We've got a shot at supplying the flap servo for a large model-aircraft maker: a micro servo with metal gears, 50,000 a year. They reopen the price every year and expect about 3% off each time, so aim for $6 delivered and don't build in anything we can't keep making cheaply. It has to turn the opposite way from a usual servo for the same pulse, so that two flaps can share one signal. Weight is 13 g with arm and lead. At 6 V they want 0.28 N·m at stall, 500°/s unloaded and 0.9 kg carried at the arm for long spells. Their battery sums allow 5.7 W in the motor at stall.

The wing is already tooled. The opening is 24 × 12.2 mm, with a notch for the lead at one end, and two 2.2 mm screws 28 mm apart hold the servo down. There's 18 mm of depth below the mounting face, 22 mm of height above it, and 36 mm of length along the face. The output axis stands 6 mm from the opening's centre, toward the notch. The flap has a slot for a 3 mm upright pin, 10.5 mm from that axis and engaged from 15.5 to 19 mm above the face. Pulses of 1 to 2 ms give ±45°, but leave at least 160° between end stops. The receiver gives 4.8 to 6 V through the usual JR-type plug (0.64 mm pins at 2.54), on at least 100 mm of lead. It's fair-weather flying: dust and vibration, no rain.

In house we have sliding-head lathes, small mills, moulding presses, grinding, heat treatment, a board line and a hobber that goes down to module 0.3. Our usual suppliers do stamping, die casting, springs, metal injection moulding, cold heading, plating, film converting, rubber, and catalogue motors and bearings.

**Design reasoning**

**What the flap and the wing ask for**

1. **Loads.** Stall torque at the pin is 0.28 N·m / 10.5 mm = 27 N. The lasting load is 0.9 kg × 9.81 × 10.5 mm = 93 mN·m, a third of stall. So strength is sized at stall, and heat at a third of it. 500°/s is 83 rpm.

2. **The opening decides the layout.** The case is 23.4 × 11.6 mm at its widest, which leaves 0.3 mm all round. All axes stand upright on the centreline, with the output at y = 6 and the motor at y = -5.

**Getting 295:1 into 24 mm**

3. **Motor.** At 6 V, a catalogue brushed motor gives 25,000 rpm unloaded and 1.85 mN·m at stall, where it draws 1 A. A coreless motor saves weight but costs more, and the price is reopened every year. The 10 mm can has flats 8 mm apart, which face the side walls: the room between them is 9.6 mm at most, so a full round wouldn't go in.

4. **Ratio.** Speed allows 25,000 / 83 = 300:1 at most. If the greased train passes about 60% and the bridge loses 3%, torque needs at least 260:1. The stages 9:46, 10:47, 13:44 and 8:29 give 295:1.

5. **Four stages on two axes.** Three equal stages need 6.7:1 each. A 9-tooth pinion of module 0.2 would then drive a 60-tooth wheel about 12 mm across, wider than the 11.6 mm case. Four stages with an axis each, in line at these centres, need about 32 mm of length. So the wheels are stacked: gears 1 and 3 turn on a fixed 1.2 mm pin, and gear 2 turns on the output's own drive shaft. The centres are 5.4 mm at the motor and 5.6 mm elsewhere.

6. **Two tooth sizes, two processes.** Module 0.3 throughout would make the first wheel 13.8 mm at its pitch circle. The first three meshes are therefore module 0.2, which our hobber can't cut. The motor pinion and the three compound gears are metal injection moulded in 42CrMo4, each in one piece with its bore. The last mesh carries most: 0.28 N·m / 4.35 mm = 64 N. It is module 0.3 with 3.1 mm of face, and its brass wheel is hobbed in house.

**Holding the output straight**

7. **Plain bushes.** The output swings and doesn't spin, so ball bearings would be money spent for little. Gear loads and the flap's push, taken at the pin's height, put an estimated 80 N on the upper bush and 43 N on the lower. Over the 1.3 mm between chamfers that is 80 / (4 × 1.3) = 15 MPa and 43 / (1.6 × 1.3) = 21 MPa.

8. **Drive shaft.** The middle of the lower bush lies 4.35 mm below the output gear: 43 N × 4.35 mm is about 190 N·mm, which bends the 1.6 mm shaft with 470 MPa. Hardened 420 stainless takes that, as it yields at about 1,400 MPa. The shaft has no shoulder, so it can be ground centreless.

**Knowing and limiting the angle**

9. **Feedback.** A hollow 5 kΩ potentiometer hangs under the gear deck, and a flat on the shaft turns its wiper. A magnet and sensor chip wouldn't wear, but cost more. A second flat in the same plane keys the shaft into the output gear, so the wiper is clocked to the stop.

10. **Stops.** A steel pin in the output gear lands in hollowed lugs under the tower's roof, 90° each side of neutral. At stall it pushes with 0.28 N·m / 3.1 mm = 90 N on 1.6 mm², or 56 MPa on the plastic.

11. **Reversed rotation** is set in the controller's program. Crossing the connections of motor and potentiometer would do it too, but makes a second wiring build to keep apart.

**A case that keeps the gear centres**

12. **Three mouldings, split level.** A case split lengthwise would halve every bearing seat. With level seams at z = 8.2 and 16.2, each seat is a whole hole. Lips at the ends of the gear deck locate it in the top case. The top and middle pieces are glass-filled nylon, as they carry gears and stops; the cover is plain nylon. Nylon also flows well into the thin walls outside the screws, which come down to about 0.5 mm.

13. **Four 1.2 × 19 mm screws** clamp the stack. They reach 3.7 mm into the top case, where they form their own thread. Their heads stand 0.4 mm below the cover.

14. **No seals.** Dry flying doesn't need them. Stepped lips along part of the lower seam help to keep out coarse dust.

**Arm, board and lead**

15. **Arm.** White acetal, pushed on a 20-tooth spline and held by an M2 screw. The 3 mm pin is moulded on. A separate metal pin would be stronger, but 27 N bends the acetal with 23 MPa at half its 4.5 mm height, and 41 MPa at the slot's upper edge, 4 mm up. Acetal yields at about 65 MPa, so the pin holds at stall; creep under the lasting load is to be tested.

16. **Board.** It is 9 × 20 × 0.8 mm and lies across the bottom, with 1.1 mm below it for its parts. The motor's own tabs are soldered through it. The plus tab is 1.3 mm wide and the minus tab's hole 1.1 mm, so the board fits one way only.

17. **Lead.** Three 1.0 mm cores leave at the notch end, about 120 mm long. A tongue on the middle case squeezes them into a 0.8 mm gap over the cover's sill, to keep a tug off the solder; a pull test has to show that it does. Three short wires join the potentiometer to the board.

**Making the pieces**

- Top case, middle case, cover, arm: injection moulded, with draft on the walls. The core pins that form the gear seats are sized and placed to 0.02 mm.
- Compound gears: metal injection moulded, bores sized, hardened. The motor pinion stays soft, so that the shaft's knurl bites.
- Output gear: turned, with the spline rolled, the D hole broached and the teeth hobbed.
- Gear pin and drive shaft: cut from wire, hardened, ground. Stop pin: cold headed, knurled, hardened.
- Label and motor insulator: die-cut PET film.
- Board: etched and populated on our line.
- Bought: motor, potentiometer, both bushes, screws, wire, plug.

**Assembly, upside down in the top case**

1. Press in the upper bush and the gear pin.
2. Press drive shaft and stop pin into the output gear; put it into the bush.
3. Grease and drop on gears 3, 2 and 1, each on an axle that already stands.
4. Press the lower bush into the middle case; close it over shaft and pin.
5. Hold the output on a stop and glue in the potentiometer, its wiper set to the flat.
6. Press the pinion on the motor; add insulator and board, with its lead. Glue the motor into its pocket and solder the potentiometer's wires.
7. Lay in the lead, fit the cover, drive the screws.
8. Store neutral and test; add label and arm. The arm screw and two mounting screws go in a bag.

In service only the arm is changed. The motor is glued in, so a worn servo is replaced whole.

**Check against the brief**

- Opening 24 × 12.2: met, 23.4 × 11.6.
- Screws 28 apart: met, with 2.4 mm holes.
- Depth 18: met, 16.2 over the screw heads. Height 22: met, 19.5 to the pin's top. Length 36: met, 32 over the tabs and 32.5 over the mounting screws' flanges.
- Output axis and flap slot: met. The pin stands from 15.0 to 19.5 mm above the face.
- 160° between stops: met, 180°.
- ±45° and reversed rotation: to be tested; the program is still to be written.
- 500°/s: to be tested, and likely to be missed. 25,000 rpm / 295 gives 509°/s, which leaves under 2% for the drag of the gears. The ratio must come down: a first wheel of 43 teeth would give 276:1, which leaves 8% for drag and needs 57% from the train at stall.
- 0.28 N·m: to be tested. It needs 53% from the train, against about 60% expected.
- 0.9 kg for long: to be tested for heat. About (0.35 A)² × 6 Ω puts 0.7 W into the winding.
- 5.7 W in the motor: to be tested. (0.97 A)² × 6 Ω gives 5.6 W, a margin that the spread between motors can use up. The motor order must set a least resistance, or the controller cap the duty at stall.
- 13 g: to be weighed; the estimate has no slack. If it is over, the steel wheels must be moulded with holes through them.
- Plug and lead: met, with about 120 mm of lead. Supply of 4.8 to 6 V: to be tested at both ends.
- Dust and vibration: to be tested.
- $6, and 3% off each year: not costed. Quotes and cycle times at 50,000 a year must be summed before release. The brushed motor, plain bushes, one-piece gears and moulded pin serve it.

Weak spots still open: the brass wheel's flanks will bed in and wear, and its roots reach an estimated 260 MPa against a yield of about 310, with fatigue not worked out. Unless it lasts the life that the buyer has yet to state, it must be hobbed in steel. There is no clutch, so an arm forced round fast by hand can break a stop; we must ask what blow to allow for, and size the lugs to suit. The fine meshes depend on moulded seats within 0.02 mm; if trial mouldings miss that, the seats must be bored.

design.py (build123d, millimetres) builds the pieces and their assembly, and ends with product, the parts list, where each made piece names the folder of its shop programs. Its other words: bodies: what moves as one, the first standing still; joins: how the copies of a body hold; joints: a tree, each at 0 in the pose drawn; stops: copies that meet at the end of a range; couples: gears, screws, belts and cables; cables: drawn only; order: each copy with the way it comes from, and how far; show: about six seconds of the product at work; beside: lies by the product; yearly: how many are made in a year; spec: the ratings, loads, sizes and flows of such a product; drives: what moves each axis; tools: tool points with their payload. Part 1 of 2:

FILE: design.py
"""Sub-micro servo, 13 g, with metal gears and reversed rotation."""

import math
from collections import namedtuple

from build123d import *


# Case: three mouldings, widest at the lower seam
LENGTH, WIDTH, CORNER = 23.4, 11.6, 0.5
Z_BASE, Z_LOWER_SEAM, Z_UPPER_SEAM, Z_ROOF, Z_TOWER = 0.4, 8.2, 16.2, 21.5, 25.3
DRAFT, COVER_DRAFT, EDGE_R = 0.5, 1.0, 0.3
WALL, THIN_WALL, INSIDE_R = 1.0, 0.8, 0.3  # the floor and the tower's roof are thin
TAB_SPAN, TAB_T, TAB_CORNER = 32.0, 1.5, 1.0
MOUNT_PITCH, MOUNT_HOLE, MOUNT_SLOT = 28.0, 2.4, 1.3  # clearance holes for 2.2 screws
TOWER_R, LOBE_R, BLEND_R, FOOT_R = 5.55, 3.2, 2.0, 0.25
COLLAR_D, COLLAR_H, PIN_BOSS_D, PIN_BOSS_H = 6.6, 0.9, 2.3, 0.6
LABEL_W, LABEL_L, LABEL_T, LABEL_Y, FILM_CORNER = 10.2, 7.2, 0.1, -7.3, 0.5
SEAM = 0.1  # the broken edge that marks each seam
LEAD_IN, BREAK = 0.3, 0.1  # chamfers at large and small seats
LIP_T, LIP_H, LIP_PLAY = 0.45, 0.6, 0.08  # stepped joint at the lower seam
SIDE_LIP, END_LIP = 16.6, 5.2  # lengths of the lips
Z_DECK, DECK_LIP_H = 16.3, 0.6  # the gear deck stands as a spigot in the top case
RIB_T, POCKET_H, POCKET_PLAY, PILOT_PLAY = 0.9, 4.0, 0.15, 0.05  # ribs round motor and potentiometer
MOTOR_RIB_PITCH, Y_POT_RIB = 4.0, 4.0
SOCKET_D, CRESCENT_D, LUG_L = 2.6, 5.2, 2.0  # gear pin bosses, seat of gear 2, stop lugs

# Case screws
SCREW_X, SCREW_Y = 4.55, 10.45
SCREW_HEAD_D, SCREW_HEAD_H = 2.1, 0.9
SCREW_D, SCREW_L, SCREW_THREAD_L, SCREW_PITCH = 1.2, 19.0, 6.0, 0.4
SCREW_CLEAR, SCREW_PILOT, SCREW_BOSS_R = 1.3, 1.0, 1.45
SCREWS = [(sx * SCREW_X, sy * SCREW_Y) for sx in (1, -1) for sy in (1, -1)]

# Axes
Y_OUTPUT, CENTRES = 6.0, 5.6
Y_PIN = Y_OUTPUT - CENTRES
MOTOR_CENTRES = 5.4
Y_MOTOR = Y_PIN - MOTOR_CENTRES
POSE = 14
TRAVEL = 90  # from neutral to each stop

# Gear train, 295:1. The shifts bring each mesh to its centres. Contact ratios are 1.35 to 1.5, and 1.22 at the output;
# each stays over 1 with all play taken up and both seats 0.02 out of place
Gear = namedtuple("Gear", "module teeth shift tip_d root_d face")
PRESSURE_ANGLE, BACKLASH, ROOT_FILLET, TOOTH_CHAMFER = 20, 0.015, 0.25, 0.15  # the fillet is in modules
MOTOR_PINION = Gear(0.2, 9, 0.5, 2.36, 1.54, 1.3)
WHEEL_1 = Gear(0.2, 46, -0.96, 9.18, 8.32, 0.5)
PINION_1 = Gear(0.2, 10, 0.5, 2.58, 1.74, 1.15)
WHEEL_2 = Gear(0.2, 47, -0.96, 9.38, 8.52, 0.7)
PINION_2 = Gear(0.2, 13, 0.5, 3.2, 2.34, 1.55)
WHEEL_3 = Gear(0.2, 44, -0.96, 8.78, 7.9, 1.1)
# Module 0.3 is the finest that the output gear's hob cuts
PINION_3 = Gear(0.3, 8, 0.35, 3.18, 1.98, 3.55)  # its rim bears on the pin and grows out of its wheel: 300 MPa at the roots at stall
OUTPUT_WHEEL = Gear(0.3, 29, -0.18, 9.1, 7.84, 3.1)
FLOAT, END_PLAY, WHEEL_GAP = 0.05, 0.15, 0.25  # grease film at a thrust face; over each stack; between wheels that overlap
Z_WHEEL_1 = Z_DECK + END_PLAY
Z_WHEEL_2 = Z_WHEEL_1 + WHEEL_1.face + WHEEL_GAP
Z_WHEEL_3 = Z_WHEEL_1 + WHEEL_1.face + PINION_1.face + FLOAT
Z_OUTPUT = Z_WHEEL_2 + WHEEL_2.face + PINION_2.face + FLOAT
GEAR_ROOM = 0.15  # between tooth tips and case

# Fits. The core pins of each case mould are sized and placed to 0.02
GEAR_PLAY, RUNNING = 0.015, 0.02  # sized bores on ground pins; journals in their bushes
SPLINE_PRESS, SHAFT_PRESS, BUSH_PRESS, LIGHT_PRESS = 0.012, 0.02, 0.03, 0.01

# Gear pin and drive shaft. The shaft has no shoulder: at stall it bends with 190 N mm, or 470 MPa
PIN_D, PIN_L, PIN_CHAMFER, Z_PIN = 1.2, 9.5, 0.15, 15.5
SHAFT_D, SHAFT_L, SHAFT_SEAT_L = 1.6, 12.6, 3.7
FLAT_AT, KEY_L, WIPER_FLAT_L = 0.55, 1.5, 2.3  # two flats in one plane: the upper keys into the output gear, the lower turns the wiper
KEY_RELIEF = 0.2  # the D hole runs on past the shaft's end
PIN_BORE, SHAFT_BORE = PIN_D + GEAR_PLAY, SHAFT_D + GEAR_PLAY

# The output runs in two bushes, each housed over its whole length against a shoulder; at stall they take 80 and 43 N
BUSH_BORE, BUSH_D, LOWER_BUSH_D, BUSH_L, BUSH_SHOULDER = 4.0, 5.0, 3.0, 1.5, 0.4
Z_BUSH = Z_TOWER + COLLAR_H - BUSH_SHOULDER - BUSH_L
Z_LOWER_BUSH = Z_DECK - BUSH_SHOULDER - BUSH_L
JOURNAL_D, THRUST_D = BUSH_BORE - RUNNING, 4.5
THRUST_L = Z_BUSH - END_PLAY - Z_OUTPUT  # the output gear's shoulder sets its end play

# The stop pin's head lands in a hollowed lug on 1.6 mm2: 56 MPa at stall
STOP_D, STOP_HOLE, STOP_L, STOP_R = 1.03, 1.0, 2.8, 3.1
STOP_HEAD_D, STOP_HEAD_H, CRADLE = 1.6, 1.5, 0.65
Z_LUG = Z_OUTPUT + OUTPUT_WHEEL.face + END_PLAY + FLOAT

# Arm, and the shaft end under it
Z_ARM, HUB_D, HUB_H, ARM_T = 26.5, 6.8, 4.7, 1.6
ARM_L, ARM_END_D = 12.9, 5.2
DRIVE_PIN_R, DRIVE_PIN_D, DRIVE_PIN_H = 10.5, 3.0, 4.5
RECESS_D, RECESS_H, RECESS_SLOPE, ARM_HOLE = 4.6, 0.7, 20, 2.3
SPLINE_D, SPLINE_L, SPLINE_TEETH, SPLINE_DEPTH = 3.9, 3.3, 20, 0.25  # rolled up from a blank of its mean diameter
OUTPUT_L = Z_ARM + SPLINE_L - Z_OUTPUT
ARM_SCREW_D, ARM_SCREW_L, ARM_SCREW_PITCH, ARM_SCREW_POINT = 2.0, 4.0, 0.4, 0.25
ARM_SCREW_HEAD, ARM_SCREW_HEAD_H = 3.9, 1.3
THREAD_L, TAP_DRILL = 4.2, 1.6
MOUNT_SCREW_D, MOUNT_SCREW_L, MOUNT_SCREW_PITCH, MOUNT_SCREW_POINT = 2.2, 8.0, 0.8, 1.7
MOUNT_SCREW_HEAD, MOUNT_SCREW_HEAD_H, FLANGE_D, FLANGE_T = 3.3, 1.1, 4.5, 0.3

# Motor and potentiometer hang under the deck
Z_CEILING = Z_DECK - WALL
MOTOR_D, MOTOR_FLATS, MOTOR_L = 10.0, 8.0, 12.0
MOTOR_NOSE_D, MOTOR_TAIL_D, MOTOR_BOSS_H = 3.8, 2.8, 0.6
MOTOR_SHAFT_D, MOTOR_PINION_BORE, Z_MOTOR_PINION = 1.0, 0.97, 16.1
MOTOR_TAB_PITCH, MOTOR_TAB_T, MOTOR_TAB_H = 7.0, 0.25, 1.5
PLUS_TAB_W, MINUS_TAB_W = 1.3, 0.9  # the plus tab won't enter the minus tab's hole, so the board fits one way only
Y_PLUS_TAB, Y_MINUS_TAB = Y_MOTOR - MOTOR_TAB_PITCH / 2, Y_MOTOR + MOTOR_TAB_PITCH / 2
ARMATURE_D, ARMATURE_L, COMMUTATOR_D, AIR_GAP, CAN_END, BRUSH_CAP = 6.0, 8.0, 2.0, 0.2, 0.5, 1.0
POT_W, POT_TAIL, POT_H, POT_COLLAR_H = 7.6, 4.4, 3.8, 0.7
POT_ROTOR_D, POT_ROTOR_H, POT_FLOOR, POT_PLAY = 6.0, 2.0, 0.3, 0.2
WIPER_LEAF_T, WIPER_LEAF_L = 0.3, 2.6
POT_LUG_PITCH, POT_LUG_Y, POT_LUG_W, POT_LUG_T, POT_LUG_H = 2.0, -3.8, 0.9, 0.3, 1.0
Z_POT = Z_LOWER_BUSH - FLOAT - POT_COLLAR_H
Z_WIPER = Z_POT - POT_H + POT_FLOOR + END_PLAY
INSULATOR_L, INSULATOR_T, INSULATOR_WEB, Y_INSULATOR = 11.5, 0.2, 3.0, -2.9

# Board, with its parts facing the bottom cover
BOARD_W, BOARD_L, BOARD_T, BOARD_CORNER = 9.0, 20.0, 0.8, 2.0
Z_BOARD, LEDGE_GAP = Z_CEILING - MOTOR_L - INSULATOR_T, 0.15
TAIL_HOLE, PLUS_HOLE, MINUS_HOLE, WIRE_HOLE = 3.2, 1.5, 1.1, 0.6
PAD_PITCH, X_POT_PADS, Y_POT_PADS, Y_LEAD_PADS = 1.6, -1.6, 5.2, 7.0
POT_WIRE_D = 0.5
LEG_PITCH, Y_LEG = 4.4, 9.9  # two legs of the middle case hold the board's lead end down

# Lead, and a JR socket plug for 0.64 square pins at 2.54 pitch
CORE_D, PLUG_PITCH, PLUG_PIN = 1.0, 2.54, 0.64
LEAD_SLOT, LEAD_GAP, CLAMP_L = 3 * CORE_D + 0.3, 0.8 * CORE_D, 1.55  # a tongue of the middle case clamps the lead on the cover's sill
Z_LEAD = Z_LOWER_SEAM - LIP_H - LEAD_GAP / 2
PLUG_W, PLUG_T, PLUG_L, PLUG_NOSE, PLUG_STEP = 7.7, 2.6, 14.0, 8.4, 0.2
WINDOW_FROM, WINDOW_TO, WINDOW_W, LATCH_ROOT, LATCH_W, LATCH_T = 3.2, 4.9, 2.0, 7.6, 1.5, 0.4
MOUTH, THROAT = 1.4, 1.0
CONTACT_W, CONTACT_FROM, CONTACT_L, CONTACT_T, CRIMP_L = 1.7, 0.7, 11.5, 0.3, 4.0
PLUG_PLACE = Location((30.35, 22.0, 0), (0, 0, 25.5)) * Rot(9, 0, 0)
LEAD_RUN = [  # x, y, z of the red core, and the ribbon's roll: 90 is on edge with brown on top
    (0, 13.0, Z_LEAD, 180), (0.1, 17.0, 6.9, 145), (0.6, 20.3, 6.5, 115), (2.6, 23.6, 5.6, 100), (7.2, 29.2, 3.8, 95),
    (12.4, 34.5, 2.4, 90), (16.8, 37.2, 1.8, 90), (22.2, 38.2, 1.6, 90), (27.6, 37.4, 1.6, 90), (32.1, 33.9, 1.6, 90),
    (34.3, 29.2, 1.6, 90), (34.8, 23.1, 1.6, 90), (33.2, 18.9, 1.6, 90), (30.6, 16.3, 1.6, 80), (26.8, 15.3, 1.7, 50),
    (21.6, 16.2, 2.4, 10), (15.9, 18.5, 3.8, -25), (13.0, 22.0, 6.0, -55), (10.0, 26.3, 7.8, -65), (9.4, 30.3, 8.2, -80),
    (11.6, 32.9, 7.2, -45), (14.4, 34.9, 6.1, 0), (17.5, 38.1, 5.3, 30),
]
LEAD_FAN = {"brown": (20.5, 38.8, 6.3), "red": (21.4, 39.3, 5.0), "orange": (22.4, 39.2, 3.9)}

UP = (Align.CENTER, Align.CENTER, Align.MIN)
DOWN = (Align.CENTER, Align.CENTER, Align.MAX)
ALONG = (Align.CENTER, Align.MIN, Align.CENTER)


def level(z):
    return Plane.XY.offset(z)


def drawn_in(z):
    """How far the draft has drawn the case's walls in at height z."""
    return abs(z - Z_LOWER_SEAM) * math.tan(math.radians(DRAFT if z > Z_LOWER_SEAM else COVER_DRAFT))


def case_outline(z, length=None, corner=CORNER):
    with BuildSketch(level(z)) as outline:
        Rectangle(WIDTH - 2 * drawn_in(z), length or LENGTH - 2 * drawn_in(z))
        chamfer(outline.vertices(), corner)
    return outline.sketch


def room_outline(z, play=0.0):
    """The inside of the case, between its four screw bosses."""
    inset = 2 * (drawn_in(z) + WALL + play)
    with BuildSketch(level(z)) as outline:
        Rectangle(WIDTH - inset, LENGTH - inset)
        with Locations(*SCREWS):
            Circle(SCREW_BOSS_R + play, mode=Mode.SUBTRACT)
        fillet(outline.vertices(), 1.5 * INSIDE_R)
    return outline.sketch


def tower_outline(z, inset=0.0):
    """The round over the output gear, blended into the lobe over the last pinion."""
    tower, lobe, blend = TOWER_R - inset, LOBE_R - inset, BLEND_R + inset
    along = ((lobe + blend) ** 2 - (tower + blend) ** 2 + CENTRES**2) / (2 * CENTRES)
    centre = Vector(math.sqrt((lobe + blend) ** 2 - along**2), Y_PIN + along)
    a, b = (centre + (Vector(0, y) - centre).normalized() * blend for y in (Y_OUTPUT, Y_PIN))
    with BuildSketch(level(z)) as outline:
        with BuildLine():
            ThreePointArc(a, (0, Y_OUTPUT + tower), (-a.X, a.Y))
            RadiusArc((-a.X, a.Y), (-b.X, b.Y), blend)
            ThreePointArc((-b.X, b.Y), (0, Y_PIN - lobe), b)
            RadiusArc(b, a, blend)
        make_face()
    return outline.sketch


def lip_outline(play=0.0):
    """The four lips of the lower seam; with play, the rebates that take them."""
    x, y = WIDTH / 2 - WALL + LIP_T / 2, LENGTH / 2 - WALL + LIP_T / 2
    with BuildSketch(level(Z_LOWER_SEAM)) as lips:
        with GridLocations(2 * (x - 2 * play), 0, 2, 1):
            Rectangle(LIP_T + 6 * play, SIDE_LIP + 2 * play)
        with GridLocations(0, 2 * (y - 2 * play), 1, 2):
            Rectangle(END_LIP + 2 * play, LIP_T + 6 * play)
    return lips.sketch


def toothed_outline(gear, z=0.0):
    """Involute teeth with rounded roots, the first on +X."""
    angle = math.radians(PRESSURE_ANGLE)
    base_r, root_r, tip_r = gear.module * gear.teeth / 2 * math.cos(angle), gear.root_d / 2, gear.tip_d / 2
    fillet_r, step = ROOT_FILLET * gear.module, 360 / gear.teeth
    foot_r = root_r + fillet_r
    start_r = max(base_r, foot_r)

    def flank(r, side, aside=0.0):
        roll = math.acos(min(base_r / r, 1))
        half = (math.pi / 2 + 2 * gear.shift * math.tan(angle) - BACKLASH / gear.module) / gear.teeth
        half += (math.tan(angle) - angle) - (math.tan(roll) - roll) + aside / r
        return Vector(r * math.cos(half), side * r * math.sin(half))

    with BuildLine() as tooth:
        for side in (1, -1):
            ThreePointArc(*(flank(r, side) for r in (start_r, (start_r + tip_r) / 2, tip_r)))
            if foot_r < base_r:
                Line(flank(foot_r, side), flank(base_r, side))
            RadiusArc(flank(foot_r, side), flank(root_r, side, fillet_r), side * 1.1 * fillet_r)
        ThreePointArc(flank(tip_r, -1), (tip_r, 0), flank(tip_r, 1))
        RadiusArc(flank(root_r, 1, fillet_r), flank(root_r, -1, fillet_r).rotate(Axis.Z, step), -root_r)
    with BuildSketch(level(z)) as outline:
        add(Face(Wire([edge.rotate(Axis.Z, k * step) for k in range(gear.teeth) for edge in tooth.edges()])))
    return outline.sketch


def keyed_outline(z, d, flat_at):
    """A D hole, with its flat toward +Y."""
    with BuildSketch(level(z)) as outline:
        Circle(d / 2)
        with Locations((0, flat_at)):
            Rectangle(d, d, align=(Align.CENTER, Align.MIN), mode=Mode.SUBTRACT)
    return outline.sketch


def spline_outline(z, d):
    step = 360 / SPLINE_TEETH
    tooth = [(d / 2, -0.1), (d / 2, 0.1), (d / 2 - SPLINE_DEPTH, 0.4), (d / 2 - SPLINE_DEPTH, 0.6)]
    with BuildSketch(level(z)) as outline:
        Polygon(*(Vector(r, 0).rotate(Axis.Z, (k + share) * step) for k in range(SPLINE_TEETH) for r, share in tooth), align=None)
    return outline.sketch


def half_section(points):
    """Half the section of a round piece, as (radius, z)."""
    with BuildSketch(Plane.XZ) as section:
        with BuildLine():
            Polyline(*points, close=True)
        make_face()
    return section.sketch


def hollow(outline, depth, draft):
    """A drafted room with a rounded end"""
    with BuildPart() as room:
        extrude(outline, depth, taper=draft)
        fillet(room.edges().group_by(Axis.Z)[-1 if depth > 0 else 0], INSIDE_R)
    return room.part


def tower_body():
    """The gear tower, with a blended foot that runs flush into the walls that it meets."""
    with BuildPart() as tower:
        extrude(tower_outline(Z_ROOF - WALL), Z_TOWER - Z_ROOF + WALL, dir=(0, 0, 1), taper=DRAFT)
        fillet(tower.edges().group_by(Axis.Z)[-1], EDGE_R)
        extrude(tower_outline(Z_ROOF - WALL, -FOOT_R - FLOAT), WALL, dir=(0, 0, 1))
        foot = tower.faces().filter_by(Plane.XY).sort_by(Axis.Z)[-2].inner_wires()[0]
        fillet(foot.edges(), FOOT_R)
        extrude(case_outline(Z_UPPER_SEAM), Z_TOWER, taper=DRAFT, mode=Mode.INTERSECT)
    return tower.part


def boss(d, height):
    with BuildPart() as part:
        with BuildSketch():
            Circle(d / 2)
        extrude(amount=height, taper=3)
        fillet(part.edges().group_by(Axis.Z)[-1], EDGE_R / 2)
    return part.part


def make_top_case():
    tower_ceiling, bush_top = Z_TOWER - THIN_WALL, Z_BUSH + BUSH_L
    with BuildPart() as tabs:
        extrude(case_outline(Z_UPPER_SEAM, TAB_SPAN, TAB_CORNER), TAB_T, taper=DRAFT)
        fillet(tabs.edges().group_by(Axis.Z)[-1], EDGE_R / 2)
    with BuildPart() as case:
        extrude(case_outline(Z_UPPER_SEAM), Z_ROOF - Z_UPPER_SEAM, taper=DRAFT)
        fillet(case.edges().group_by(Axis.Z)[-1], EDGE_R)
        # Mounting tabs, each with a hole that is slotted to its end
        add(tabs.part)
        with BuildSketch(level(Z_UPPER_SEAM)):
            with PolarLocations(MOUNT_PITCH / 2, 2, start_angle=90):
                Circle(MOUNT_HOLE / 2)
                Rectangle(TAB_SPAN - MOUNT_PITCH, MOUNT_SLOT, align=(Align.MIN, Align.CENTER))
        extrude(amount=TAB_T, mode=Mode.SUBTRACT)
        # Gear tower, with the collar round the output and the boss over the gear pin
        add(tower_body())
        for y, d, h in ((Y_OUTPUT, COLLAR_D, COLLAR_H), (Y_PIN, PIN_BOSS_D, PIN_BOSS_H)):
            with Locations((0, y, Z_TOWER)):
                add(boss(d, h))
        # Gear room, eased round the wheels
        room_h, tower_wall = Z_ROOF - WALL - Z_UPPER_SEAM, TOWER_R - OUTPUT_WHEEL.tip_d / 2 - GEAR_ROOM - FLOAT
        add(hollow(room_outline(Z_UPPER_SEAM), room_h, DRAFT), mode=Mode.SUBTRACT)
        for y, gear in ((Y_PIN, WHEEL_1), (Y_OUTPUT, WHEEL_2)):
            with BuildSketch(level(Z_UPPER_SEAM)):
                with Locations((0, y)):
                    Circle(gear.tip_d / 2 + GEAR_ROOM)
            extrude(amount=room_h, taper=DRAFT, mode=Mode.SUBTRACT)
        add(hollow(tower_outline(Z_ROOF - WALL, tower_wall), tower_ceiling - Z_ROOF + WALL, DRAFT), mode=Mode.SUBTRACT)
        # Two stop lugs, and the bosses round the bush and the gear pin
        with BuildSketch(level(tower_ceiling)):
            with Locations((0, Y_OUTPUT - STOP_HEAD_D / 2 + CRADLE)):
                Rectangle(2 * TOWER_R, LUG_L, align=(Align.CENTER, Align.MAX))
            with Locations((0, Y_OUTPUT)):
                Circle(TOWER_R - tower_wall / 2, mode=Mode.INTERSECT)
                Circle(BUSH_D / 2 + FLOAT, mode=Mode.SUBTRACT)
                with GridLocations(2 * STOP_R, 0, 2, 1):
                    Circle(STOP_HEAD_D / 2, mode=Mode.SUBTRACT)
        extrude(amount=Z_LUG - tower_ceiling)
        boss_end = Z_WHEEL_3 + WHEEL_3.face + PINION_3.face + END_PLAY
        for y, d, end in ((Y_OUTPUT, COLLAR_D, Z_BUSH), (Y_PIN, SOCKET_D, boss_end)):
            with Locations((0, y, end)):
                Cylinder(d / 2, tower_ceiling - end, align=UP)
        # Bush seat, pin socket and screw pilots, each with a lead-in
        with Locations(Plane((0, Y_OUTPUT, Z_BUSH), z_dir=(0, 0, -1))):
            CounterSinkHole((BUSH_D - BUSH_PRESS) / 2, BUSH_D / 2 + FLOAT, BUSH_L, 60)
        with Locations((0, Y_OUTPUT, bush_top)):
            Cylinder((BUSH_BORE + LEAD_IN) / 2, WALL, align=UP, mode=Mode.SUBTRACT)
        with Locations(Plane((0, Y_PIN, boss_end), z_dir=(0, 0, -1))):
            CounterSinkHole((PIN_D - LIGHT_PRESS) / 2, (PIN_D + LEAD_IN) / 2, Z_PIN + PIN_L + END_PLAY - boss_end, 60)
        with Locations(*(Plane((x, y, Z_UPPER_SEAM), z_dir=(0, 0, -1)) for x, y in SCREWS)):
            CounterSinkHole(SCREW_PILOT / 2, SCREW_CLEAR / 2, Z_ROOF - WALL - Z_UPPER_SEAM, 60)
    return case.part


def make_middle_case():
    clamp_from, mid_lip = LENGTH / 2 - CLAMP_L, LENGTH / 2 - WALL + LIP_T / 2
    outward = (Align.CENTER, Align.MIN)
    with BuildPart() as case:
        extrude(case_outline(Z_LOWER_SEAM), Z_UPPER_SEAM - Z_LOWER_SEAM, taper=DRAFT)
        chamfer(case.edges().group_by(Axis.Z)[0] + case.edges().group_by(Axis.Z)[-1], SEAM)
        # Gear deck, with a locating lip at each end
        extrude(room_outline(Z_UPPER_SEAM, LIP_PLAY), Z_DECK + DECK_LIP_H - Z_UPPER_SEAM)
        chamfer(case.edges().group_by(Axis.Z)[-1], 2 * BREAK)
        with Locations((0, 0, Z_DECK)):
            Box(WIDTH, LENGTH - 4 * WALL, WALL, align=UP, mode=Mode.SUBTRACT)
        # Room for motor and potentiometer, and the lips of the lower seam
        add(hollow(room_outline(Z_LOWER_SEAM), Z_CEILING - Z_LOWER_SEAM, DRAFT), mode=Mode.SUBTRACT)
        extrude(lip_outline(), -LIP_H, taper=5)
        # The tongue that clamps the lead, and a leg each side of it over the board, eased round the potentiometer
        with BuildSketch(level(Z_CEILING)):
            with Locations((0, clamp_from)):
                Rectangle(LEG_PITCH, mid_lip - clamp_from, align=outward)
        extrude(amount=Z_LOWER_SEAM - LIP_H - Z_CEILING, taper=DRAFT / 2)
        with BuildSketch(level(Z_LOWER_SEAM + SEAM)):
            with Locations((0, clamp_from + BREAK)):
                Rectangle(LEAD_SLOT - 2 * LIP_PLAY, CLAMP_L - BREAK - FLOAT, align=outward)
        extrude(amount=-LIP_H - SEAM)
        with BuildSketch(level(Z_CEILING)):
            with Locations((0, Y_LEG)):
                with GridLocations(LEG_PITCH, 0, 2, 1):
                    Rectangle(WALL, WALL + BREAK)
            with Locations((0, Y_OUTPUT)):
                Circle(POT_W / 2 + POCKET_PLAY, mode=Mode.SUBTRACT)
        extrude(amount=Z_BOARD + LEDGE_GAP - Z_CEILING, taper=DRAFT)
        # A partition and side ribs make the pockets for motor and potentiometer
        with BuildSketch(level(Z_CEILING)):
            near, far = Y_MOTOR + MOTOR_D / 2 + POCKET_PLAY, Y_OUTPUT - POT_TAIL - POCKET_PLAY
            with Locations((0, (near + far) / 2)):
                Rectangle(WIDTH - WALL, far - near)
            for y, gap in ((Y_MOTOR - MOTOR_RIB_PITCH / 2, MOTOR_FLATS), (Y_MOTOR + MOTOR_RIB_PITCH / 2, MOTOR_FLATS), (Y_POT_RIB, POT_W)):
                with Locations((0, y)):
                    Rectangle(WIDTH - WALL, RIB_T)
                    Rectangle(gap + POCKET_PLAY, RIB_T, mode=Mode.SUBTRACT)
        extrude(amount=-POCKET_H, taper=DRAFT)
        # The boss that houses the lower bush and carries the potentiometer
        with BuildSketch(level(Z_CEILING)):
            with Locations((0, Y_OUTPUT)):
                Circle(LOWER_BUSH_D / 2 + WALL)
        extrude(amount=Z_POT - Z_CEILING, taper=DRAFT)
        # Thrust faces: a boss under gear 1, and a crescent under gear 2 that clears wheel 1
        with Locations((0, Y_PIN, Z_DECK)):
            Cylinder(SOCKET_D / 2, Z_WHEEL_1 - Z_DECK, align=UP)
        with BuildSketch(level(Z_DECK)):
            with Locations((0, Y_OUTPUT)):
                Circle(CRESCENT_D / 2)
                Circle(CRESCENT_D / 2 - WALL, mode=Mode.SUBTRACT)
            with Locations((0, Y_PIN)):
                Circle(WHEEL_1.tip_d / 2 + LEAD_IN, mode=Mode.SUBTRACT)
        extrude(amount=Z_WHEEL_2 - Z_DECK)
        # Seats for the motor's nose, the lower bush and the gear pin, and the drive shaft's way in
        with Locations(Plane((0, Y_MOTOR, Z_CEILING), z_dir=(0, 0, -1))):
            CounterSinkHole(MOTOR_NOSE_D / 2, (MOTOR_NOSE_D + 2 * BREAK) / 2, WALL, 60)
        with Locations(Plane((0, Y_OUTPUT, Z_POT), z_dir=(0, 0, -1))):
            CounterSinkHole((LOWER_BUSH_D - BUSH_PRESS) / 2, (LOWER_BUSH_D + LEAD_IN) / 2, Z_LOWER_BUSH + BUSH_L - Z_POT, 60)
        with Locations((0, Y_OUTPUT, Z_DECK)):
            CounterSinkHole((SHAFT_D + 2 * BREAK) / 2, (SHAFT_D + 2 * LEAD_IN) / 2, WALL, 90)
        with Locations((0, Y_PIN, Z_WHEEL_1)):
            CounterSinkHole((PIN_D - LIGHT_PRESS) / 2, PIN_D / 2 + BREAK, Z_WHEEL_1 - Z_PIN, 90)
        with Locations(*((x, y, Z_LOWER_SEAM) for x, y in SCREWS)):
            Cylinder(SCREW_CLEAR / 2, Z_UPPER_SEAM - Z_LOWER_SEAM, align=UP, mode=Mode.SUBTRACT)
    return case.part


def make_bottom_cover():
    floor, sill = Z_BASE + THIN_WALL, Z_LEAD - LEAD_GAP / 2
    outward = (Align.CENTER, Align.MIN)
    with BuildPart() as cover:
        extrude(case_outline(Z_LOWER_SEAM), Z_BASE - Z_LOWER_SEAM, taper=COVER_DRAFT)
        fillet(cover.edges().group_by(Axis.Z)[0], EDGE_R / 2)
        # Board room, and rebates for the lips of the middle case
        add(hollow(room_outline(Z_LOWER_SEAM), floor - Z_LOWER_SEAM, COVER_DRAFT), mode=Mode.SUBTRACT)
        extrude(lip_outline(LIP_PLAY), -LIP_H - BREAK, taper=2, mode=Mode.SUBTRACT)
        # Ledges catch the board: beside the motor, and under the legs of the middle case
        with BuildSketch(level(floor)):
            with Locations((0, Y_MOTOR)):
                with GridLocations(BOARD_W, 0, 2, 1):
                    Rectangle(WALL, RIB_T)
            with Locations((0, Y_LEG - WALL / 2)):
                Rectangle(LEG_PITCH + WALL, CLAMP_L, align=outward)
        extrude(amount=Z_BOARD - BOARD_T - LEDGE_GAP - floor)
        # Sill and slot for the lead
        with BuildSketch(level(floor)):
            with Locations((0, LENGTH / 2 - CLAMP_L)):
                Rectangle(LEAD_SLOT - 2 * BREAK, WALL, align=outward)
        extrude(amount=sill - floor, taper=DRAFT)
        with Locations((0, LENGTH / 2, sill)):
            Box(LEAD_SLOT, 3 * WALL, 2 * CORE_D, align=UP, mode=Mode.SUBTRACT)
        # The screw heads sit in open corner recesses
        with BuildSketch(level(SCREW_HEAD_H)):
            with GridLocations(2 * SCREW_X + SCREW_HEAD_D, 2 * SCREW_Y + SCREW_HEAD_D, 2, 2):
                RectangleRounded(2 * SCREW_HEAD_D + BREAK, 2 * SCREW_HEAD_D + BREAK, SCREW_HEAD_D / 2)
        extrude(amount=-SCREW_HEAD_H, mode=Mode.SUBTRACT)
        with Locations(*SCREWS):
            Cylinder(SCREW_CLEAR / 2, Z_LOWER_SEAM, align=UP, mode=Mode.SUBTRACT)
    return cover.part


def make_arm():
    with BuildPart() as arm:
        with BuildSketch(level(HUB_H - ARM_T)):
            lean = math.asin((HUB_D - ARM_END_D) / 2 / ARM_L)
            a = Vector(math.cos(lean), -math.sin(lean)) * HUB_D / 2
            b = Vector(math.cos(lean), -math.sin(lean)) * ARM_END_D / 2 + Vector(0, -ARM_L)
            with BuildLine():
                ThreePointArc(a, (0, HUB_D / 2), (-a.X, a.Y))
                Line((-a.X, a.Y), (-b.X, b.Y))
                ThreePointArc((-b.X, b.Y), (0, -ARM_L - ARM_END_D / 2), b)
                Line(b, a)
            make_face()
        extrude(amount=ARM_T, taper=COVER_DRAFT)
        fillet(arm.edges().group_by(Axis.Z)[-1], EDGE_R)
        with BuildSketch(level(HUB_H - ARM_T)):
            Circle((HUB_D - BREAK / 2) / 2)
        extrude(amount=ARM_T - HUB_H, taper=DRAFT)
        fillet(arm.edges().group_by(Axis.Z)[0], EDGE_R / 2)
        # Drive pin
        with BuildSketch(level(HUB_H)):
            with Locations((0, -DRIVE_PIN_R)):
                Circle(DRIVE_PIN_D / 2)
        extrude(amount=DRIVE_PIN_H, taper=DRAFT)
        fillet(arm.edges().group_by(Axis.Z)[-1], EDGE_R)
        fillet([edge for edge in arm.edges().filter_by(GeomType.CIRCLE) if abs(edge.radius - DRIVE_PIN_D / 2) < 0.01], EDGE_R / 2)
        # Dished recess and hole for the arm screw
        with BuildSketch(level(HUB_H)):
            Circle(RECESS_D / 2)
        extrude(amount=-RECESS_H, taper=RECESS_SLOPE, mode=Mode.SUBTRACT)
        fillet([edge for edge in arm.edges().filter_by(GeomType.CIRCLE) if abs(edge.radius - RECESS_D / 2) < 0.01], EDGE_R)
        Cylinder(ARM_HOLE / 2, HUB_H, align=UP, mode=Mode.SUBTRACT)
        # Splined socket with a lead-in; a thumb pushes it on with 25 N
        extrude(spline_outline(0, SPLINE_D - SPLINE_PRESS), SPLINE_L, mode=Mode.SUBTRACT)
        Cone(SPLINE_D / 2 + BREAK, SPLINE_D / 2 + BREAK - 2 * LEAD_IN, 2 * LEAD_IN, align=UP, mode=Mode.SUBTRACT)
    return arm.part


def gear_body(rims, bore):
    """Sets of teeth one above another, in one piece. The pinion's tooth ends and both mouths of the bore have a lead-in"""
    top, tip, r = sum(rim.face for rim in rims), rims[-1].tip_d / 2, bore / 2
    with BuildPart() as gear:
        for k, rim in enumerate(rims):
            extrude(toothed_outline(rim, sum(lower.face for lower in rims[:k])), rim.face)
        revolve(half_section([(tip - TOOTH_CHAMFER, top), (tip + BREAK, top), (tip + BREAK, top - TOOTH_CHAMFER - BREAK)]), Axis.Z, mode=Mode.SUBTRACT)
        revolve(half_section([(0, 0), (r + BREAK, 0), (r, BREAK), (r, top - BREAK), (r + BREAK, top), (0, top)]), Axis.Z, mode=Mode.SUBTRACT)
    return gear.part


def make_motor_pinion():
    return gear_body([MOTOR_PINION], MOTOR_PINION_BORE)


def make_gear_1():
    return gear_body([WHEEL_1, PINION_1], PIN_BORE)


def make_gear_2():
    return gear_body([WHEEL_2, PINION_2], SHAFT_BORE)


def make_gear_3():
    return gear_body([WHEEL_3, PINION_3], PIN_BORE)


def make_output_gear():
    face, spline_from, seat_d = OUTPUT_WHEEL.face, OUTPUT_L - SPLINE_L, SHAFT_D - SHAFT_PRESS
    with BuildPart() as gear:
        # Wheel, thrust shoulder, journal and spline
        extrude(toothed_outline(OUTPUT_WHEEL), face)
        Cylinder(THRUST_D / 2, THRUST_L, align=UP)
        Cylinder(JOURNAL_D / 2, spline_from, align=UP)
        extrude(spline_outline(spline_from, SPLINE_D), SPLINE_L)
        tip = SPLINE_D / 2
        revolve(half_section([(tip - LEAD_IN, OUTPUT_L), (tip + LEAD_IN, OUTPUT_L), (tip + LEAD_IN, OUTPUT_L - 2 * LEAD_IN)]), Axis.Z, mode=Mode.SUBTRACT)
        # M2 for the arm screw, with a countersunk mouth
        with Locations((0, 0, OUTPUT_L)):
            CounterSinkHole(ARM_SCREW_D / 2, ARM_SCREW_D / 2 + BREAK, THREAD_L, 90)
            Hole(TAP_DRILL / 2, OUTPUT_L - SHAFT_SEAT_L - KEY_RELIEF)
        # The drive shaft's seat: round, then a D whose ledge stops the shaft and clocks it to the stop pin
        with Locations(Plane.XY.reverse()):
            CounterSinkHole(seat_d / 2, seat_d / 2 + BREAK, SHAFT_SEAT_L - KEY_L, 90)
        extrude(keyed_outline(0, seat_d, FLAT_AT), SHAFT_SEAT_L + KEY_RELIEF, mode=Mode.SUBTRACT)
        # The stop pin stands over teeth that never mesh
        with Locations((0, STOP_R, face)):
            Hole(STOP_HOLE / 2, face)
    return gear.part


def pin_section(d, length):
    r, c = d / 2, PIN_CHAMFER
    return [(0, 0), (r - c, 0), (r, c), (r, length - c), (r - c, length), (0, length)]


def stop_pin_section():
    """The head bears on z = 0."""
    r, head, c = STOP_D / 2, STOP_HEAD_D / 2, PIN_CHAMFER
    shank = [(0, -STOP_L), (r - c, -STOP_L), (r, c - STOP_L), (r, 0)]
    return [*shank, (head, 0), (head, STOP_HEAD_H - BREAK), (head - BREAK, STOP_HEAD_H), (0, STOP_HEAD_H)]


def make_gear_pin():
    with BuildPart() as pin:
        revolve(half_section(pin_section(PIN_D, PIN_L)), Axis.Z)
    return pin.part


def make_stop_pin():
    with BuildPart() as pin:
        revolve(half_section(stop_pin_section()), Axis.Z)
    return pin.part


def make_drive_shaft():
    with BuildPart() as shaft:
        revolve(half_section(pin_section(SHAFT_D, SHAFT_L)), Axis.Z)
        for z, length in ((0, WIPER_FLAT_L), (SHAFT_L - KEY_L, KEY_L)):
            with Locations((0, FLAT_AT, z)):
                Box(SHAFT_D, SHAFT_D, length, align=(Align.CENTER, Align.MIN, Align.MIN), mode=Mode.SUBTRACT)
    return shaft.part


def sleeve(bore, d):
    with BuildPart() as bush:
        Cylinder(d / 2, BUSH_L, align=UP)
        Hole(bore / 2)
        chamfer(bush.edges().filter_by(GeomType.CIRCLE), BREAK)
    return bush.part


def make_bush():
    return sleeve(BUSH_BORE, BUSH_D)


def make_lower_bush():
    return sleeve(SHAFT_D + RUNNING, LOWER_BUSH_D)


def make_motor():  # can with magnets and brush cap; its front face is z = 0
    with BuildPart() as motor:
        with BuildSketch():
            Circle(MOTOR_D / 2)
            Rectangle(MOTOR_FLATS, MOTOR_D + 1, mode=Mode.INTERSECT)
        extrude(amount=-MOTOR_L)
        chamfer(motor.edges().group_by(Axis.Z)[-1], LEAD_IN)
        Cylinder(MOTOR_NOSE_D / 2, MOTOR_BOSS_H, align=UP)
        with Locations((0, 0, -MOTOR_L)):
            Cylinder(MOTOR_TAIL_D / 2, MOTOR_BOSS_H, align=DOWN)
            for y, width in ((Y_PLUS_TAB, PLUS_TAB_W), (Y_MINUS_TAB, MINUS_TAB_W)):
                with Locations((0, y - Y_MOTOR)):
                    Box(width, MOTOR_TAB_T, MOTOR_TAB_H, align=DOWN)
            Cylinder((MOTOR_SHAFT_D + RUNNING) / 2, 2 * MOTOR_L, align=UP, mode=Mode.SUBTRACT)
        with Locations((0, 0, -CAN_END)):
            Cylinder(ARMATURE_D / 2 + AIR_GAP, MOTOR_L - CAN_END - BRUSH_CAP, align=DOWN, mode=Mode.SUBTRACT)
    return motor.part


def make_motor_rotor():  # three-pole armature, commutator and shaft
    shaft_end = Z_MOTOR_PINION + MOTOR_PINION.face - Z_CEILING
    with BuildPart() as rotor:
        with BuildSketch(level(-CAN_END - FLOAT)):
            Circle(ARMATURE_D / 2)
            with PolarLocations(ARMATURE_D / 2, 3):
                Rectangle(0.4 * ARMATURE_D, 0.1 * ARMATURE_D, mode=Mode.SUBTRACT)
        extrude(amount=-ARMATURE_L)
        with Locations((0, 0, -CAN_END - FLOAT)):
            Cylinder(COMMUTATOR_D / 2, MOTOR_L - CAN_END - BRUSH_CAP - 2 * FLOAT, align=DOWN)
        with Locations((0, 0, shaft_end)):
            Cylinder(MOTOR_SHAFT_D / 2, shaft_end + MOTOR_L - AIR_GAP, align=DOWN)
    return rotor.part


def make_potentiometer():  # its square tail keys it and its collar centres it; its bore clears the shaft, so it bears no load
    with BuildPart() as pot:
        with BuildSketch():
            Circle(POT_W / 2)
            Rectangle(POT_W, POT_TAIL, align=(Align.CENTER, Align.MAX))
        extrude(amount=-POT_H)
        Cylinder((LOWER_BUSH_D - BUSH_PRESS - PILOT_PLAY) / 2, POT_COLLAR_H, align=UP)
        chamfer(pot.edges().group_by(Axis.Z)[-1], BREAK)
        with Locations((0, POT_LUG_Y, -POT_H)):
            with GridLocations(POT_LUG_PITCH, 0, 3, 1):
                Box(POT_LUG_W, POT_LUG_T, POT_LUG_H, align=DOWN)
        with Locations((0, 0, POT_FLOOR - POT_H)):
            Cylinder((POT_ROTOR_D + POT_PLAY) / 2, POT_ROTOR_H + 2 * END_PLAY, align=UP, mode=Mode.SUBTRACT)
        with Locations((0, 0, POT_COLLAR_H)):
            CounterSinkHole((SHAFT_D + POT_PLAY) / 2, (SHAFT_D + 2 * LEAD_IN) / 2, POT_COLLAR_H + POT_H - POT_FLOOR, 60)
    return pot.part


def make_wiper():  # the potentiometer's rotor; its D hole slips on the shaft, and a leaf presses on the flat to take up the play
    with BuildPart() as wiper:
        Cylinder(POT_ROTOR_D / 2, POT_ROTOR_H, align=UP)
        extrude(keyed_outline(0, SHAFT_D + RUNNING, FLAT_AT - RUNNING), POT_ROTOR_H, mode=Mode.SUBTRACT)
        with Locations((0, FLAT_AT + WIPER_LEAF_T)):
            Box(WIPER_LEAF_L, WIPER_LEAF_T, POT_ROTOR_H, align=(Align.CENTER, Align.MIN, Align.MIN), mode=Mode.SUBTRACT)
        with Locations((0, 0, POT_ROTOR_H)):
            Cone(SHAFT_D / 2 - LEAD_IN, SHAFT_D / 2 + BREAK, LEAD_IN + BREAK, align=DOWN, mode=Mode.SUBTRACT)
    return wiper.part


def make_board():
    with BuildPart() as board:
        with BuildSketch() as outline:
            Rectangle(BOARD_W, BOARD_L)
            chamfer(outline.vertices(), BOARD_CORNER)
            for y, d in ((Y_MOTOR, TAIL_HOLE), (Y_PLUS_TAB, PLUS_HOLE), (Y_MINUS_TAB, MINUS_HOLE)):
                with Locations((0, y)):
                    Circle(d / 2, mode=Mode.SUBTRACT)
            with Locations((X_POT_PADS, Y_POT_PADS), (0, Y_LEAD_PADS)):
                with GridLocations(PAD_PITCH, 0, 3, 1):
                    Circle(WIRE_HOLE / 2, mode=Mode.SUBTRACT)
        extrude(amount=BOARD_T)
    return board.part


def film_outline(width, length, web=0.0):
    """The corners of a rectangle; with a web, of a U that is open toward -Y."""
    x, y = width / 2, length / 2
    notch = [(web - x, -y), (web - x, y - web), (x - web, y - web), (x - web, -y)] if web else []
    return [(-x, -y), *notch, (x, -y), (x, y), (-x, y)]


def film(corners, thickness):
    with BuildPart() as sheet:
        with BuildSketch() as outline:
            Polygon(*corners, align=None)
            fillet(outline.vertices(), FILM_CORNER)
        extrude(amount=thickness)
    return sheet.part


def make_label():
    return film(film_outline(LABEL_W, LABEL_L), LABEL_T)


def make_insulator():  # it lies between the motor's can and the board, round the tabs and the rear bearing
    return film(film_outline(BOARD_W, INSULATOR_L, INSULATOR_WEB), INSULATOR_T)


def make_plug_housing():
    """The mouths are at y = 0, the latches on top."""
    hanging = (Align.CENTER, Align.MIN, Align.MAX)
    with BuildPart() as plug:
        Box(PLUG_W, PLUG_NOSE, PLUG_T, align=(Align.CENTER, Align.MIN, Align.MIN))
        chamfer(plug.edges().filter_by(Axis.Y).group_by(Axis.Z)[0], CORNER)
        with Locations((0, PLUG_NOSE, PLUG_T)):
            Box(PLUG_W + PLUG_STEP, PLUG_L - PLUG_NOSE, PLUG_T + PLUG_STEP, align=hanging)
        with Locations((0, WINDOW_FROM, PLUG_T)):
            Box(2 * PLUG_PITCH + WINDOW_W, LATCH_ROOT - WINDOW_FROM, PLUG_STEP, align=hanging, mode=Mode.SUBTRACT)
        with GridLocations(PLUG_PITCH, 0, 3, 1):
            with Locations((0, CONTACT_FROM, PLUG_T / 2)):
                Box(CONTACT_W + PILOT_PLAY, PLUG_L, CONTACT_W + PILOT_PLAY, align=ALONG, mode=Mode.SUBTRACT)
            with Locations((0, 0, PLUG_T / 2)):
                Box(MOUTH, CONTACT_FROM / 2, MOUTH, align=ALONG, mode=Mode.SUBTRACT)
                Box(THROAT, CONTACT_FROM, THROAT, align=ALONG, mode=Mode.SUBTRACT)
            with Locations((0, WINDOW_FROM, PLUG_T)):
                Box(WINDOW_W, LATCH_ROOT - WINDOW_FROM, LATCH_T + BREAK, align=hanging, mode=Mode.SUBTRACT)
            # A latch drops behind each contact
            with Locations((0, WINDOW_TO, PLUG_T)):
                Box(LATCH_W, LATCH_ROOT - WINDOW_TO, LATCH_T, align=hanging)
                Box(LATCH_W, 2 * LATCH_T, 2 * LATCH_T, align=hanging)
    return plug.part


def make_contact():  # socket, waist and crimp barrel along y
    with BuildPart() as contact:
        Box(CONTACT_W, WINDOW_TO - CONTACT_FROM - FLOAT, CONTACT_W, align=ALONG)
        with Locations((0, 0, (CONTACT_T - CONTACT_W) / 2)):
            Box(CONTACT_W, CONTACT_L, CONTACT_T, align=ALONG)
        with Locations((0, CONTACT_L - CRIMP_L, 0)):
            Box(CONTACT_W, CRIMP_L, CONTACT_W, align=ALONG)
        Box(PLUG_PIN, CONTACT_L, PLUG_PIN, align=ALONG, mode=Mode.SUBTRACT)
        with Locations(Plane((0, CONTACT_L, 0), z_dir=(0, 1, 0))):
            Hole(CORE_D / 2, CRIMP_L)
    return contact.part


def pan_screw(d, length, point, head_d, head_h, flange_d=0.0):
    """A cross-recessed pan head on z = 0, with the shank below."""
    with BuildPart() as screw:
        Cylinder(head_d / 2, head_h, align=UP)
        fillet(screw.edges().group_by(Axis.Z)[-1], 0.7 * head_h)
        if flange_d:
            Cylinder(flange_d / 2, FLANGE_T, align=UP)
        with BuildSketch(level(head_h)):
            Rectangle(0.55 * head_d, 0.14 * head_d)
            Rectangle(0.14 * head_d, 0.55 * head_d)
        extrude(amount=-0.7 * head_h, taper=8, mode=Mode.SUBTRACT)
        tip_r = 0.1 if point > d / 2 else d / 2 - point
        revolve(half_section([(0, 0), (d / 2, 0), (d / 2, point - length), (tip_r, -length), (0, -length)]), Axis.Z)
    return screw.part


def groove_turn(d, pitch, depth, taper=0.0):
    """One turn of a thread's groove, rising from z = 0; with a taper, it starts that much nearer to the axis."""
    r, wide = d / 2 - taper, 0.45 * pitch
    narrow = wide - depth * math.tan(math.radians(30))
    with BuildPart() as turn:
        with BuildLine() as path:
            Helix(pitch, pitch, r, cone_angle=math.degrees(math.atan(taper / pitch)))
        with BuildSketch(Plane.XZ):
            Polygon((r + depth, -wide), (r + depth, wide), (r, wide), (r - depth, narrow), (r - depth, -narrow), (r, -wide), align=None)
        sweep(path=path.line, binormal=Edge.make_line((0, 0, 0), (0, 0, pitch)) if taper else None, is_frenet=True)
    return turn.part


def threaded(blank, d, length, pitch, depth, point=0.0):
    places = [Location((0, 0, -(k + 1.6) * pitch), (0, 0, 45)) for k in range(round((length - point) / pitch) - 1)]
    with BuildPart() as screw:
        add(blank)
        with Locations(*places):
            add(groove_turn(d, pitch, depth), mode=Mode.SUBTRACT)
        if point:
            with Locations(Pos(0, 0, -pitch) * places[-1]):
                add(groove_turn(d, pitch, depth, taper=depth), mode=Mode.SUBTRACT)
    return screw.part


def make_case_screw():
    return pan_screw(SCREW_D, SCREW_L, 0.2, SCREW_HEAD_D, SCREW_HEAD_H)


def make_arm_screw():
    blank = pan_screw(ARM_SCREW_D, ARM_SCREW_L, ARM_SCREW_POINT, ARM_SCREW_HEAD, ARM_SCREW_HEAD_H)
    return threaded(blank, ARM_SCREW_D, ARM_SCREW_L, ARM_SCREW_PITCH, 0.22)


def make_mounting_screw():
    blank = pan_screw(MOUNT_SCREW_D, MOUNT_SCREW_L, MOUNT_SCREW_POINT, MOUNT_SCREW_HEAD, MOUNT_SCREW_HEAD_H, FLANGE_D)
    return threaded(blank, MOUNT_SCREW_D, MOUNT_SCREW_L, MOUNT_SCREW_PITCH, 0.33, MOUNT_SCREW_POINT)


def lying_screw(x, y, heading, head_d, d, reach):
    tilt = math.atan((head_d - d) / 2 / reach)
    return Location((x, y, head_d / 2 * math.cos(tilt)), (0, 0, heading)) * Rot(0, math.degrees(tilt) - 90, 0)


def in_mesh(small, large, large_angle, toward):
    """The angle of a pinion whose wheel lies in the direction toward."""
    return toward + ((toward + 180 - large_angle) * large.teeth - 180) % 360 / small.teeth


def on_axis(y, z, angle=0.0):
    return Location((0, y, z), (0, 0, angle))


def cable(d, finish, points, first, last):
    """A wire through points on the case, with the ways in which it starts and ends."""
    points = [Vector(p) for p in points]
    ways = [Vector(first), *((b - p).normalized() + (p - a).normalized() for a, p, b in zip(points, points[1:], points[2:])), Vector(last)]
    return {"d": d, "finish": finish, "through": [["case", tuple(p), tuple(w.normalized())] for p, w in zip(points, ways)]}


def lead_core(colour, side, finish):
    """One core of the lead, from its pad through the slot and round the loop to its contact."""
    inside = [(-side * PAD_PITCH, Y_LEAD_PADS, Z_BOARD), (-side * CORE_D, LENGTH / 2 - CLAMP_L, Z_LEAD)]
    run = [Vector(row[:3]) for row in LEAD_RUN]
    outside = []
    for k, (point, row) in enumerate(zip(run, LEAD_RUN)):
        way = (run[min(k + 1, len(run) - 1)] - run[max(k - 1, 0)]).normalized()
        across = way.cross(Vector(0, 0, 1)).normalized().rotate(Axis((0, 0, 0), way), row[3])
        outside.append(point + across * side * CORE_D)
    ends = [(PLUG_PLACE * Pos(side * PLUG_PITCH, y, PLUG_T / 2)).position for y in (PLUG_L + 1, CONTACT_FROM + CONTACT_L - CRIMP_L / 2)]
    wire = cable(CORE_D, finish, [*inside, *outside, LEAD_FAN[colour], *ends], (0, 0, 1), ends[1] - ends[0])
    wire["through"][1][2] = wire["through"][2][2] = (0, 1, 0)
    wire["through"][-2][2] = wire["through"][-1][2]
    return wire


def pot_wire(side, finish):
    lug = Vector(side * POT_LUG_PITCH, Y_OUTPUT + POT_LUG_Y, Z_POT - POT_H - POT_LUG_H)
    pad = Vector(side * PAD_PITCH - X_POT_PADS, Y_POT_PADS, Z_BOARD)
    return cable(POT_WIRE_D, finish, [lug, pad], (0, 0, -1), (0, 0, -1))

if __name__ == "__main__":
    screw, contact, mounting_screw = make_case_screw(), make_contact(), make_mounting_screw()
    output = on_axis(Y_OUTPUT, Z_OUTPUT, POSE)
    third = in_mesh(PINION_3, OUTPUT_WHEEL, POSE, 90)
    second = in_mesh(PINION_2, WHEEL_3, third, -90)
    first = in_mesh(PINION_1, WHEEL_2, second, 90)
    assembly = Compound(children=[
        Location() * make_middle_case(),  # Middle case-1
        Location() * make_top_case(),  # Top case-1
        Location() * make_bottom_cover(),  # Bottom cover-1
        *[Location((x, y, SCREW_HEAD_H), (180, 0, 0)) * screw for x, y in SCREWS],  # Case screw
        Location((0, LABEL_Y, Z_ROOF)) * make_label(),  # Label-1
        on_axis(Y_MOTOR, Z_CEILING) * make_motor(),  # Motor-1
        on_axis(Y_MOTOR, Z_CEILING) * make_motor_rotor(),  # Motor rotor-1
        on_axis(Y_MOTOR, Z_MOTOR_PINION, in_mesh(MOTOR_PINION, WHEEL_1, first, 90)) * make_motor_pinion(),  # Motor pinion-1
        on_axis(Y_PIN, Z_PIN) * make_gear_pin(),  # Gear pin-1
        on_axis(Y_PIN, Z_WHEEL_1, first) * make_gear_1(),  # First gear-1
        on_axis(Y_OUTPUT, Z_WHEEL_2, second) * make_gear_2(),  # Second gear-1
        on_axis(Y_PIN, Z_WHEEL_3, third) * make_gear_3(),  # Third gear-1
        output * make_output_gear(),  # Output gear-1
        output * Pos(0, 0, SHAFT_SEAT_L - SHAFT_L) * make_drive_shaft(),  # Drive shaft-1
        output * Pos(0, STOP_R, OUTPUT_WHEEL.face) * make_stop_pin(),  # Stop pin-1
        on_axis(Y_OUTPUT, Z_BUSH) * make_bush(),  # Bush-1
        on_axis(Y_OUTPUT, Z_LOWER_BUSH) * make_lower_bush(),  # Lower bush-1
        on_axis(Y_OUTPUT, Z_ARM, POSE) * make_arm(),  # Arm-1
        on_axis(Y_OUTPUT, Z_POT) * make_potentiometer(),  # Potentiometer-1
        on_axis(Y_OUTPUT, Z_WIPER, POSE) * make_wiper(),  # Potentiometer wiper-1
        on_axis(Y_INSULATOR, Z_BOARD) * make_insulator(),  # Insulator-1
        Location((0, 0, Z_BOARD), (0, 180, 0)) * make_board(),  # Board-1
        PLUG_PLACE * make_plug_housing(),  # Plug housing-1
        *[PLUG_PLACE * Pos(side * PLUG_PITCH, CONTACT_FROM, PLUG_T / 2) * contact for side in (-1, 0, 1)],  # Plug contact
        lying_screw(23.6, -0.9, -2, FLANGE_D, MOUNT_SCREW_D, MOUNT_SCREW_L - MOUNT_SCREW_POINT) * mounting_screw,  # Mounting screw-1
        lying_screw(23.9, -13.2, 19, FLANGE_D, MOUNT_SCREW_D, MOUNT_SCREW_L - MOUNT_SCREW_POINT) * mounting_screw,  # Mounting screw-2
        lying_screw(26.1, -19.5, -51, ARM_SCREW_HEAD, ARM_SCREW_D, ARM_SCREW_L - ARM_SCREW_POINT) * make_arm_screw(),  # Arm screw-1
    ])

MOTOR = "brushed DC motor M10, 8 x 10 x 12, 6 V 1 A, 25000 rpm, 1.85 mN m, clockwise with plus on its wide tab, knurled 1 mm shaft"
POTENTIOMETER = "servo potentiometer 5k, 220 degrees, hollow for a 1.6 mm D shaft"
PLUG = "JR servo plug, 3 crimp sockets at 2.54, 3 A"
ABOVE, BELOW = [0, 0, 1], [0, 0, -1]
STALL_TORQUE = 0.28  # N m at 6 V
TOOL_POINT = tuple((on_axis(Y_OUTPUT, Z_ARM, POSE) * Pos(0, -DRIVE_PIN_R, HUB_H + DRIVE_PIN_H / 2)).position)

product = {
    "name": "Sub-micro metal-gear servo, 13 g, reversed",
    "yearly": 50000,
    "pieces": {
        # The case is nylon, as ABS won't fill the thin corners round the screws, and glass-filled where it carries gears and stops
        "Top case": {"folder": "top_case", "material": "PA6-GF30", "finish": "black plastic"},
        "Middle case": {"folder": "middle_case", "material": "PA6-GF30", "finish": "black plastic"},
        "Bottom cover": {"folder": "bottom_cover", "material": "PA6", "finish": "black plastic"},
        "Arm": {"folder": "arm", "material": "acetal (POM)", "finish": "white plastic"},
        "Label": {"folder": "label", "material": "PET", "finish": "black plastic"},
        "Insulator": {"folder": "insulator", "material": "PET", "finish": "white plastic"},
        # Teeth of module 0.2 are too fine for the hob, so these four are moulded in steel
        "Motor pinion": {"folder": "motor_pinion", "material": "alloy steel 42CrMo4", "finish": "steel"},
        "First gear": {"folder": "gear_1", "material": "alloy steel 42CrMo4", "finish": "steel"},
        "Second gear": {"folder": "gear_2", "material": "alloy steel 42CrMo4", "finish": "steel"},
        "Third gear": {"folder": "gear_3", "material": "alloy steel 42CrMo4", "finish": "steel"},
        "Output gear": {"folder": "output_gear", "material": "brass C360", "finish": "brass"},
        "Gear pin": {"folder": "gear_pin", "material": "stainless steel 420", "finish": "steel"},
        "Drive shaft": {"folder": "drive_shaft", "material": "stainless steel 420", "finish": "steel"},
        "Stop pin": {"folder": "stop_pin", "material": "stainless steel 420", "finish": "steel"},
        "Board": {"folder": "board", "material": "FR4", "finish": "green plastic"},
        "Motor": {"bought": MOTOR, "material": "steel", "finish": "zinc steel", "grams": 2.2},
        "Motor rotor": {"bought": MOTOR, "material": "steel", "finish": "copper", "grams": 1.0},
        "Potentiometer": {"bought": POTENTIOMETER, "material": "PBT-GF30", "finish": "green plastic", "grams": 0.4},
        "Potentiometer wiper": {"bought": POTENTIOMETER, "material": "acetal (POM)", "finish": "white plastic", "grams": 0.1},
        "Bush": {"bought": "oiled sintered iron bush 4 x 5 x 1.5", "material": "sintered steel", "finish": "steel", "grams": 0.07},
        "Lower bush": {"bought": "oiled sintered bronze bush 1.6 x 3 x 1.5", "material": "sintered bronze", "finish": "bronze", "grams": 0.05},
        "Case screw": {"bought": "cross-recessed pan-head thread-forming screw 1.2 x 19", "material": "steel", "finish": "nickel",
                       "threads": [{"male": True, "d": SCREW_D, "pitch": -SCREW_PITCH, "from": [0, 0, SCREW_THREAD_L - SCREW_L], "to": [0, 0, -SCREW_L]}]},
        "Arm screw": {"bought": "cross-recessed pan-head machine screw M2 x 4", "material": "steel", "finish": "nickel"},
        "Mounting screw": {"bought": "cross-recessed flanged tapping screw 2.2 x 8", "material": "steel", "finish": "nickel"},
        "Plug housing": {"bought": PLUG, "material": "PA6", "finish": "black plastic"},
        "Plug contact": {"bought": PLUG, "material": "phosphor bronze", "finish": "tin", "grams": 0.05},
    },
    "bodies": {
        "case": ["Middle case-1"],
        "output": ["Output gear-1", "Drive shaft-1", "Stop pin-1", "Arm-1", "Potentiometer wiper-1"],
        "gear 3": ["Third gear-1"],
        "gear 2": ["Second gear-1"],
        "gear 1": ["First gear-1"],
        "rotor": ["Motor rotor-1", "Motor pinion-1"],
    },
    "joins": [
        ["Motor pinion-1", "Motor rotor-1", "press"],
        ["Drive shaft-1", "Output gear-1", "press"],
        ["Stop pin-1", "Output gear-1", "press"],
        ["Arm-1", "Output gear-1", "press"],
        ["Gear pin-1", "Middle case-1", "press"],  # a light push at each end; it is shut in between the floors of its two sockets
        ["Gear pin-1", "Top case-1", "press"],
        ["Bush-1", "Top case-1", "press"],  # it is shut in between its shoulder and the output gear
        ["Lower bush-1", "Middle case-1", "press"],  # it is shut in between its shoulder and the potentiometer's collar
        ["Potentiometer-1", "Middle case-1", "glue"],  # by its face, clear of the collar that locates it
        ["Motor-1", "Middle case-1", "glue"],
        ["Board-1", "Motor-1", "solder"],
        ["Insulator-1", "Motor-1", "glue"],
        ["Label-1", "Top case-1", "glue"],
    ],
    "joints": [
        {"name": "output", "type": "hinge", "on": "case", "moves": "output", "at": [0, Y_OUTPUT, Z_BUSH], "axis": ABOVE, "range": [-TRAVEL - POSE, TRAVEL - POSE]},
        {"name": "gear 3", "type": "hinge", "on": "case", "moves": "gear 3", "at": [0, Y_PIN, Z_WHEEL_3], "axis": ABOVE},
        # Gear 2 turns on the drive shaft, not on the case
        {"name": "gear 2", "type": "hinge", "on": "case", "moves": "gear 2", "at": [0, Y_OUTPUT, Z_WHEEL_2], "axis": ABOVE},
        {"name": "gear 1", "type": "hinge", "on": "case", "moves": "gear 1", "at": [0, Y_PIN, Z_WHEEL_1], "axis": ABOVE},
        {"name": "rotor", "type": "hinge", "on": "case", "moves": "rotor", "at": [0, Y_MOTOR, Z_CEILING], "axis": ABOVE},
    ],
    "stops": [{"joint": "output", "at": side * TRAVEL - POSE, "between": ["Stop pin-1", "Top case-1"]} for side in (-1, 1)],
    "couples": [
        {"follows": "gear 3", "drive": "output", "ratio": -OUTPUT_WHEEL.teeth / PINION_3.teeth, "between": ["Third gear-1", "Output gear-1"]},
        {"follows": "gear 2", "drive": "gear 3", "ratio": -WHEEL_3.teeth / PINION_2.teeth, "between": ["Second gear-1", "Third gear-1"]},
        {"follows": "gear 1", "drive": "gear 2", "ratio": -WHEEL_2.teeth / PINION_1.teeth, "between": ["First gear-1", "Second gear-1"]},
        {"follows": "rotor", "drive": "gear 1", "ratio": -WHEEL_1.teeth / MOTOR_PINION.teeth, "between": ["Motor pinion-1", "First gear-1"]},
    ],
    # 1.85 mN m less 3% in the bridge, through 295:1, needs 53% of the greased train, which gives about 60%. 25000 rpm give 509 degrees a second.
    # A third of stall is borne for long: the chopped current is smooth, 0.35 A (0.7 W in the winding) to lift it and 0.16 A (0.15 W) to hold it.
    "drives": [{"joint": "output", "by": ["Motor-1", "Motor rotor-1"], "rated": round(STALL_TORQUE / 3, 3), "peak": STALL_TORQUE, "speed": 500, "brake": False}],
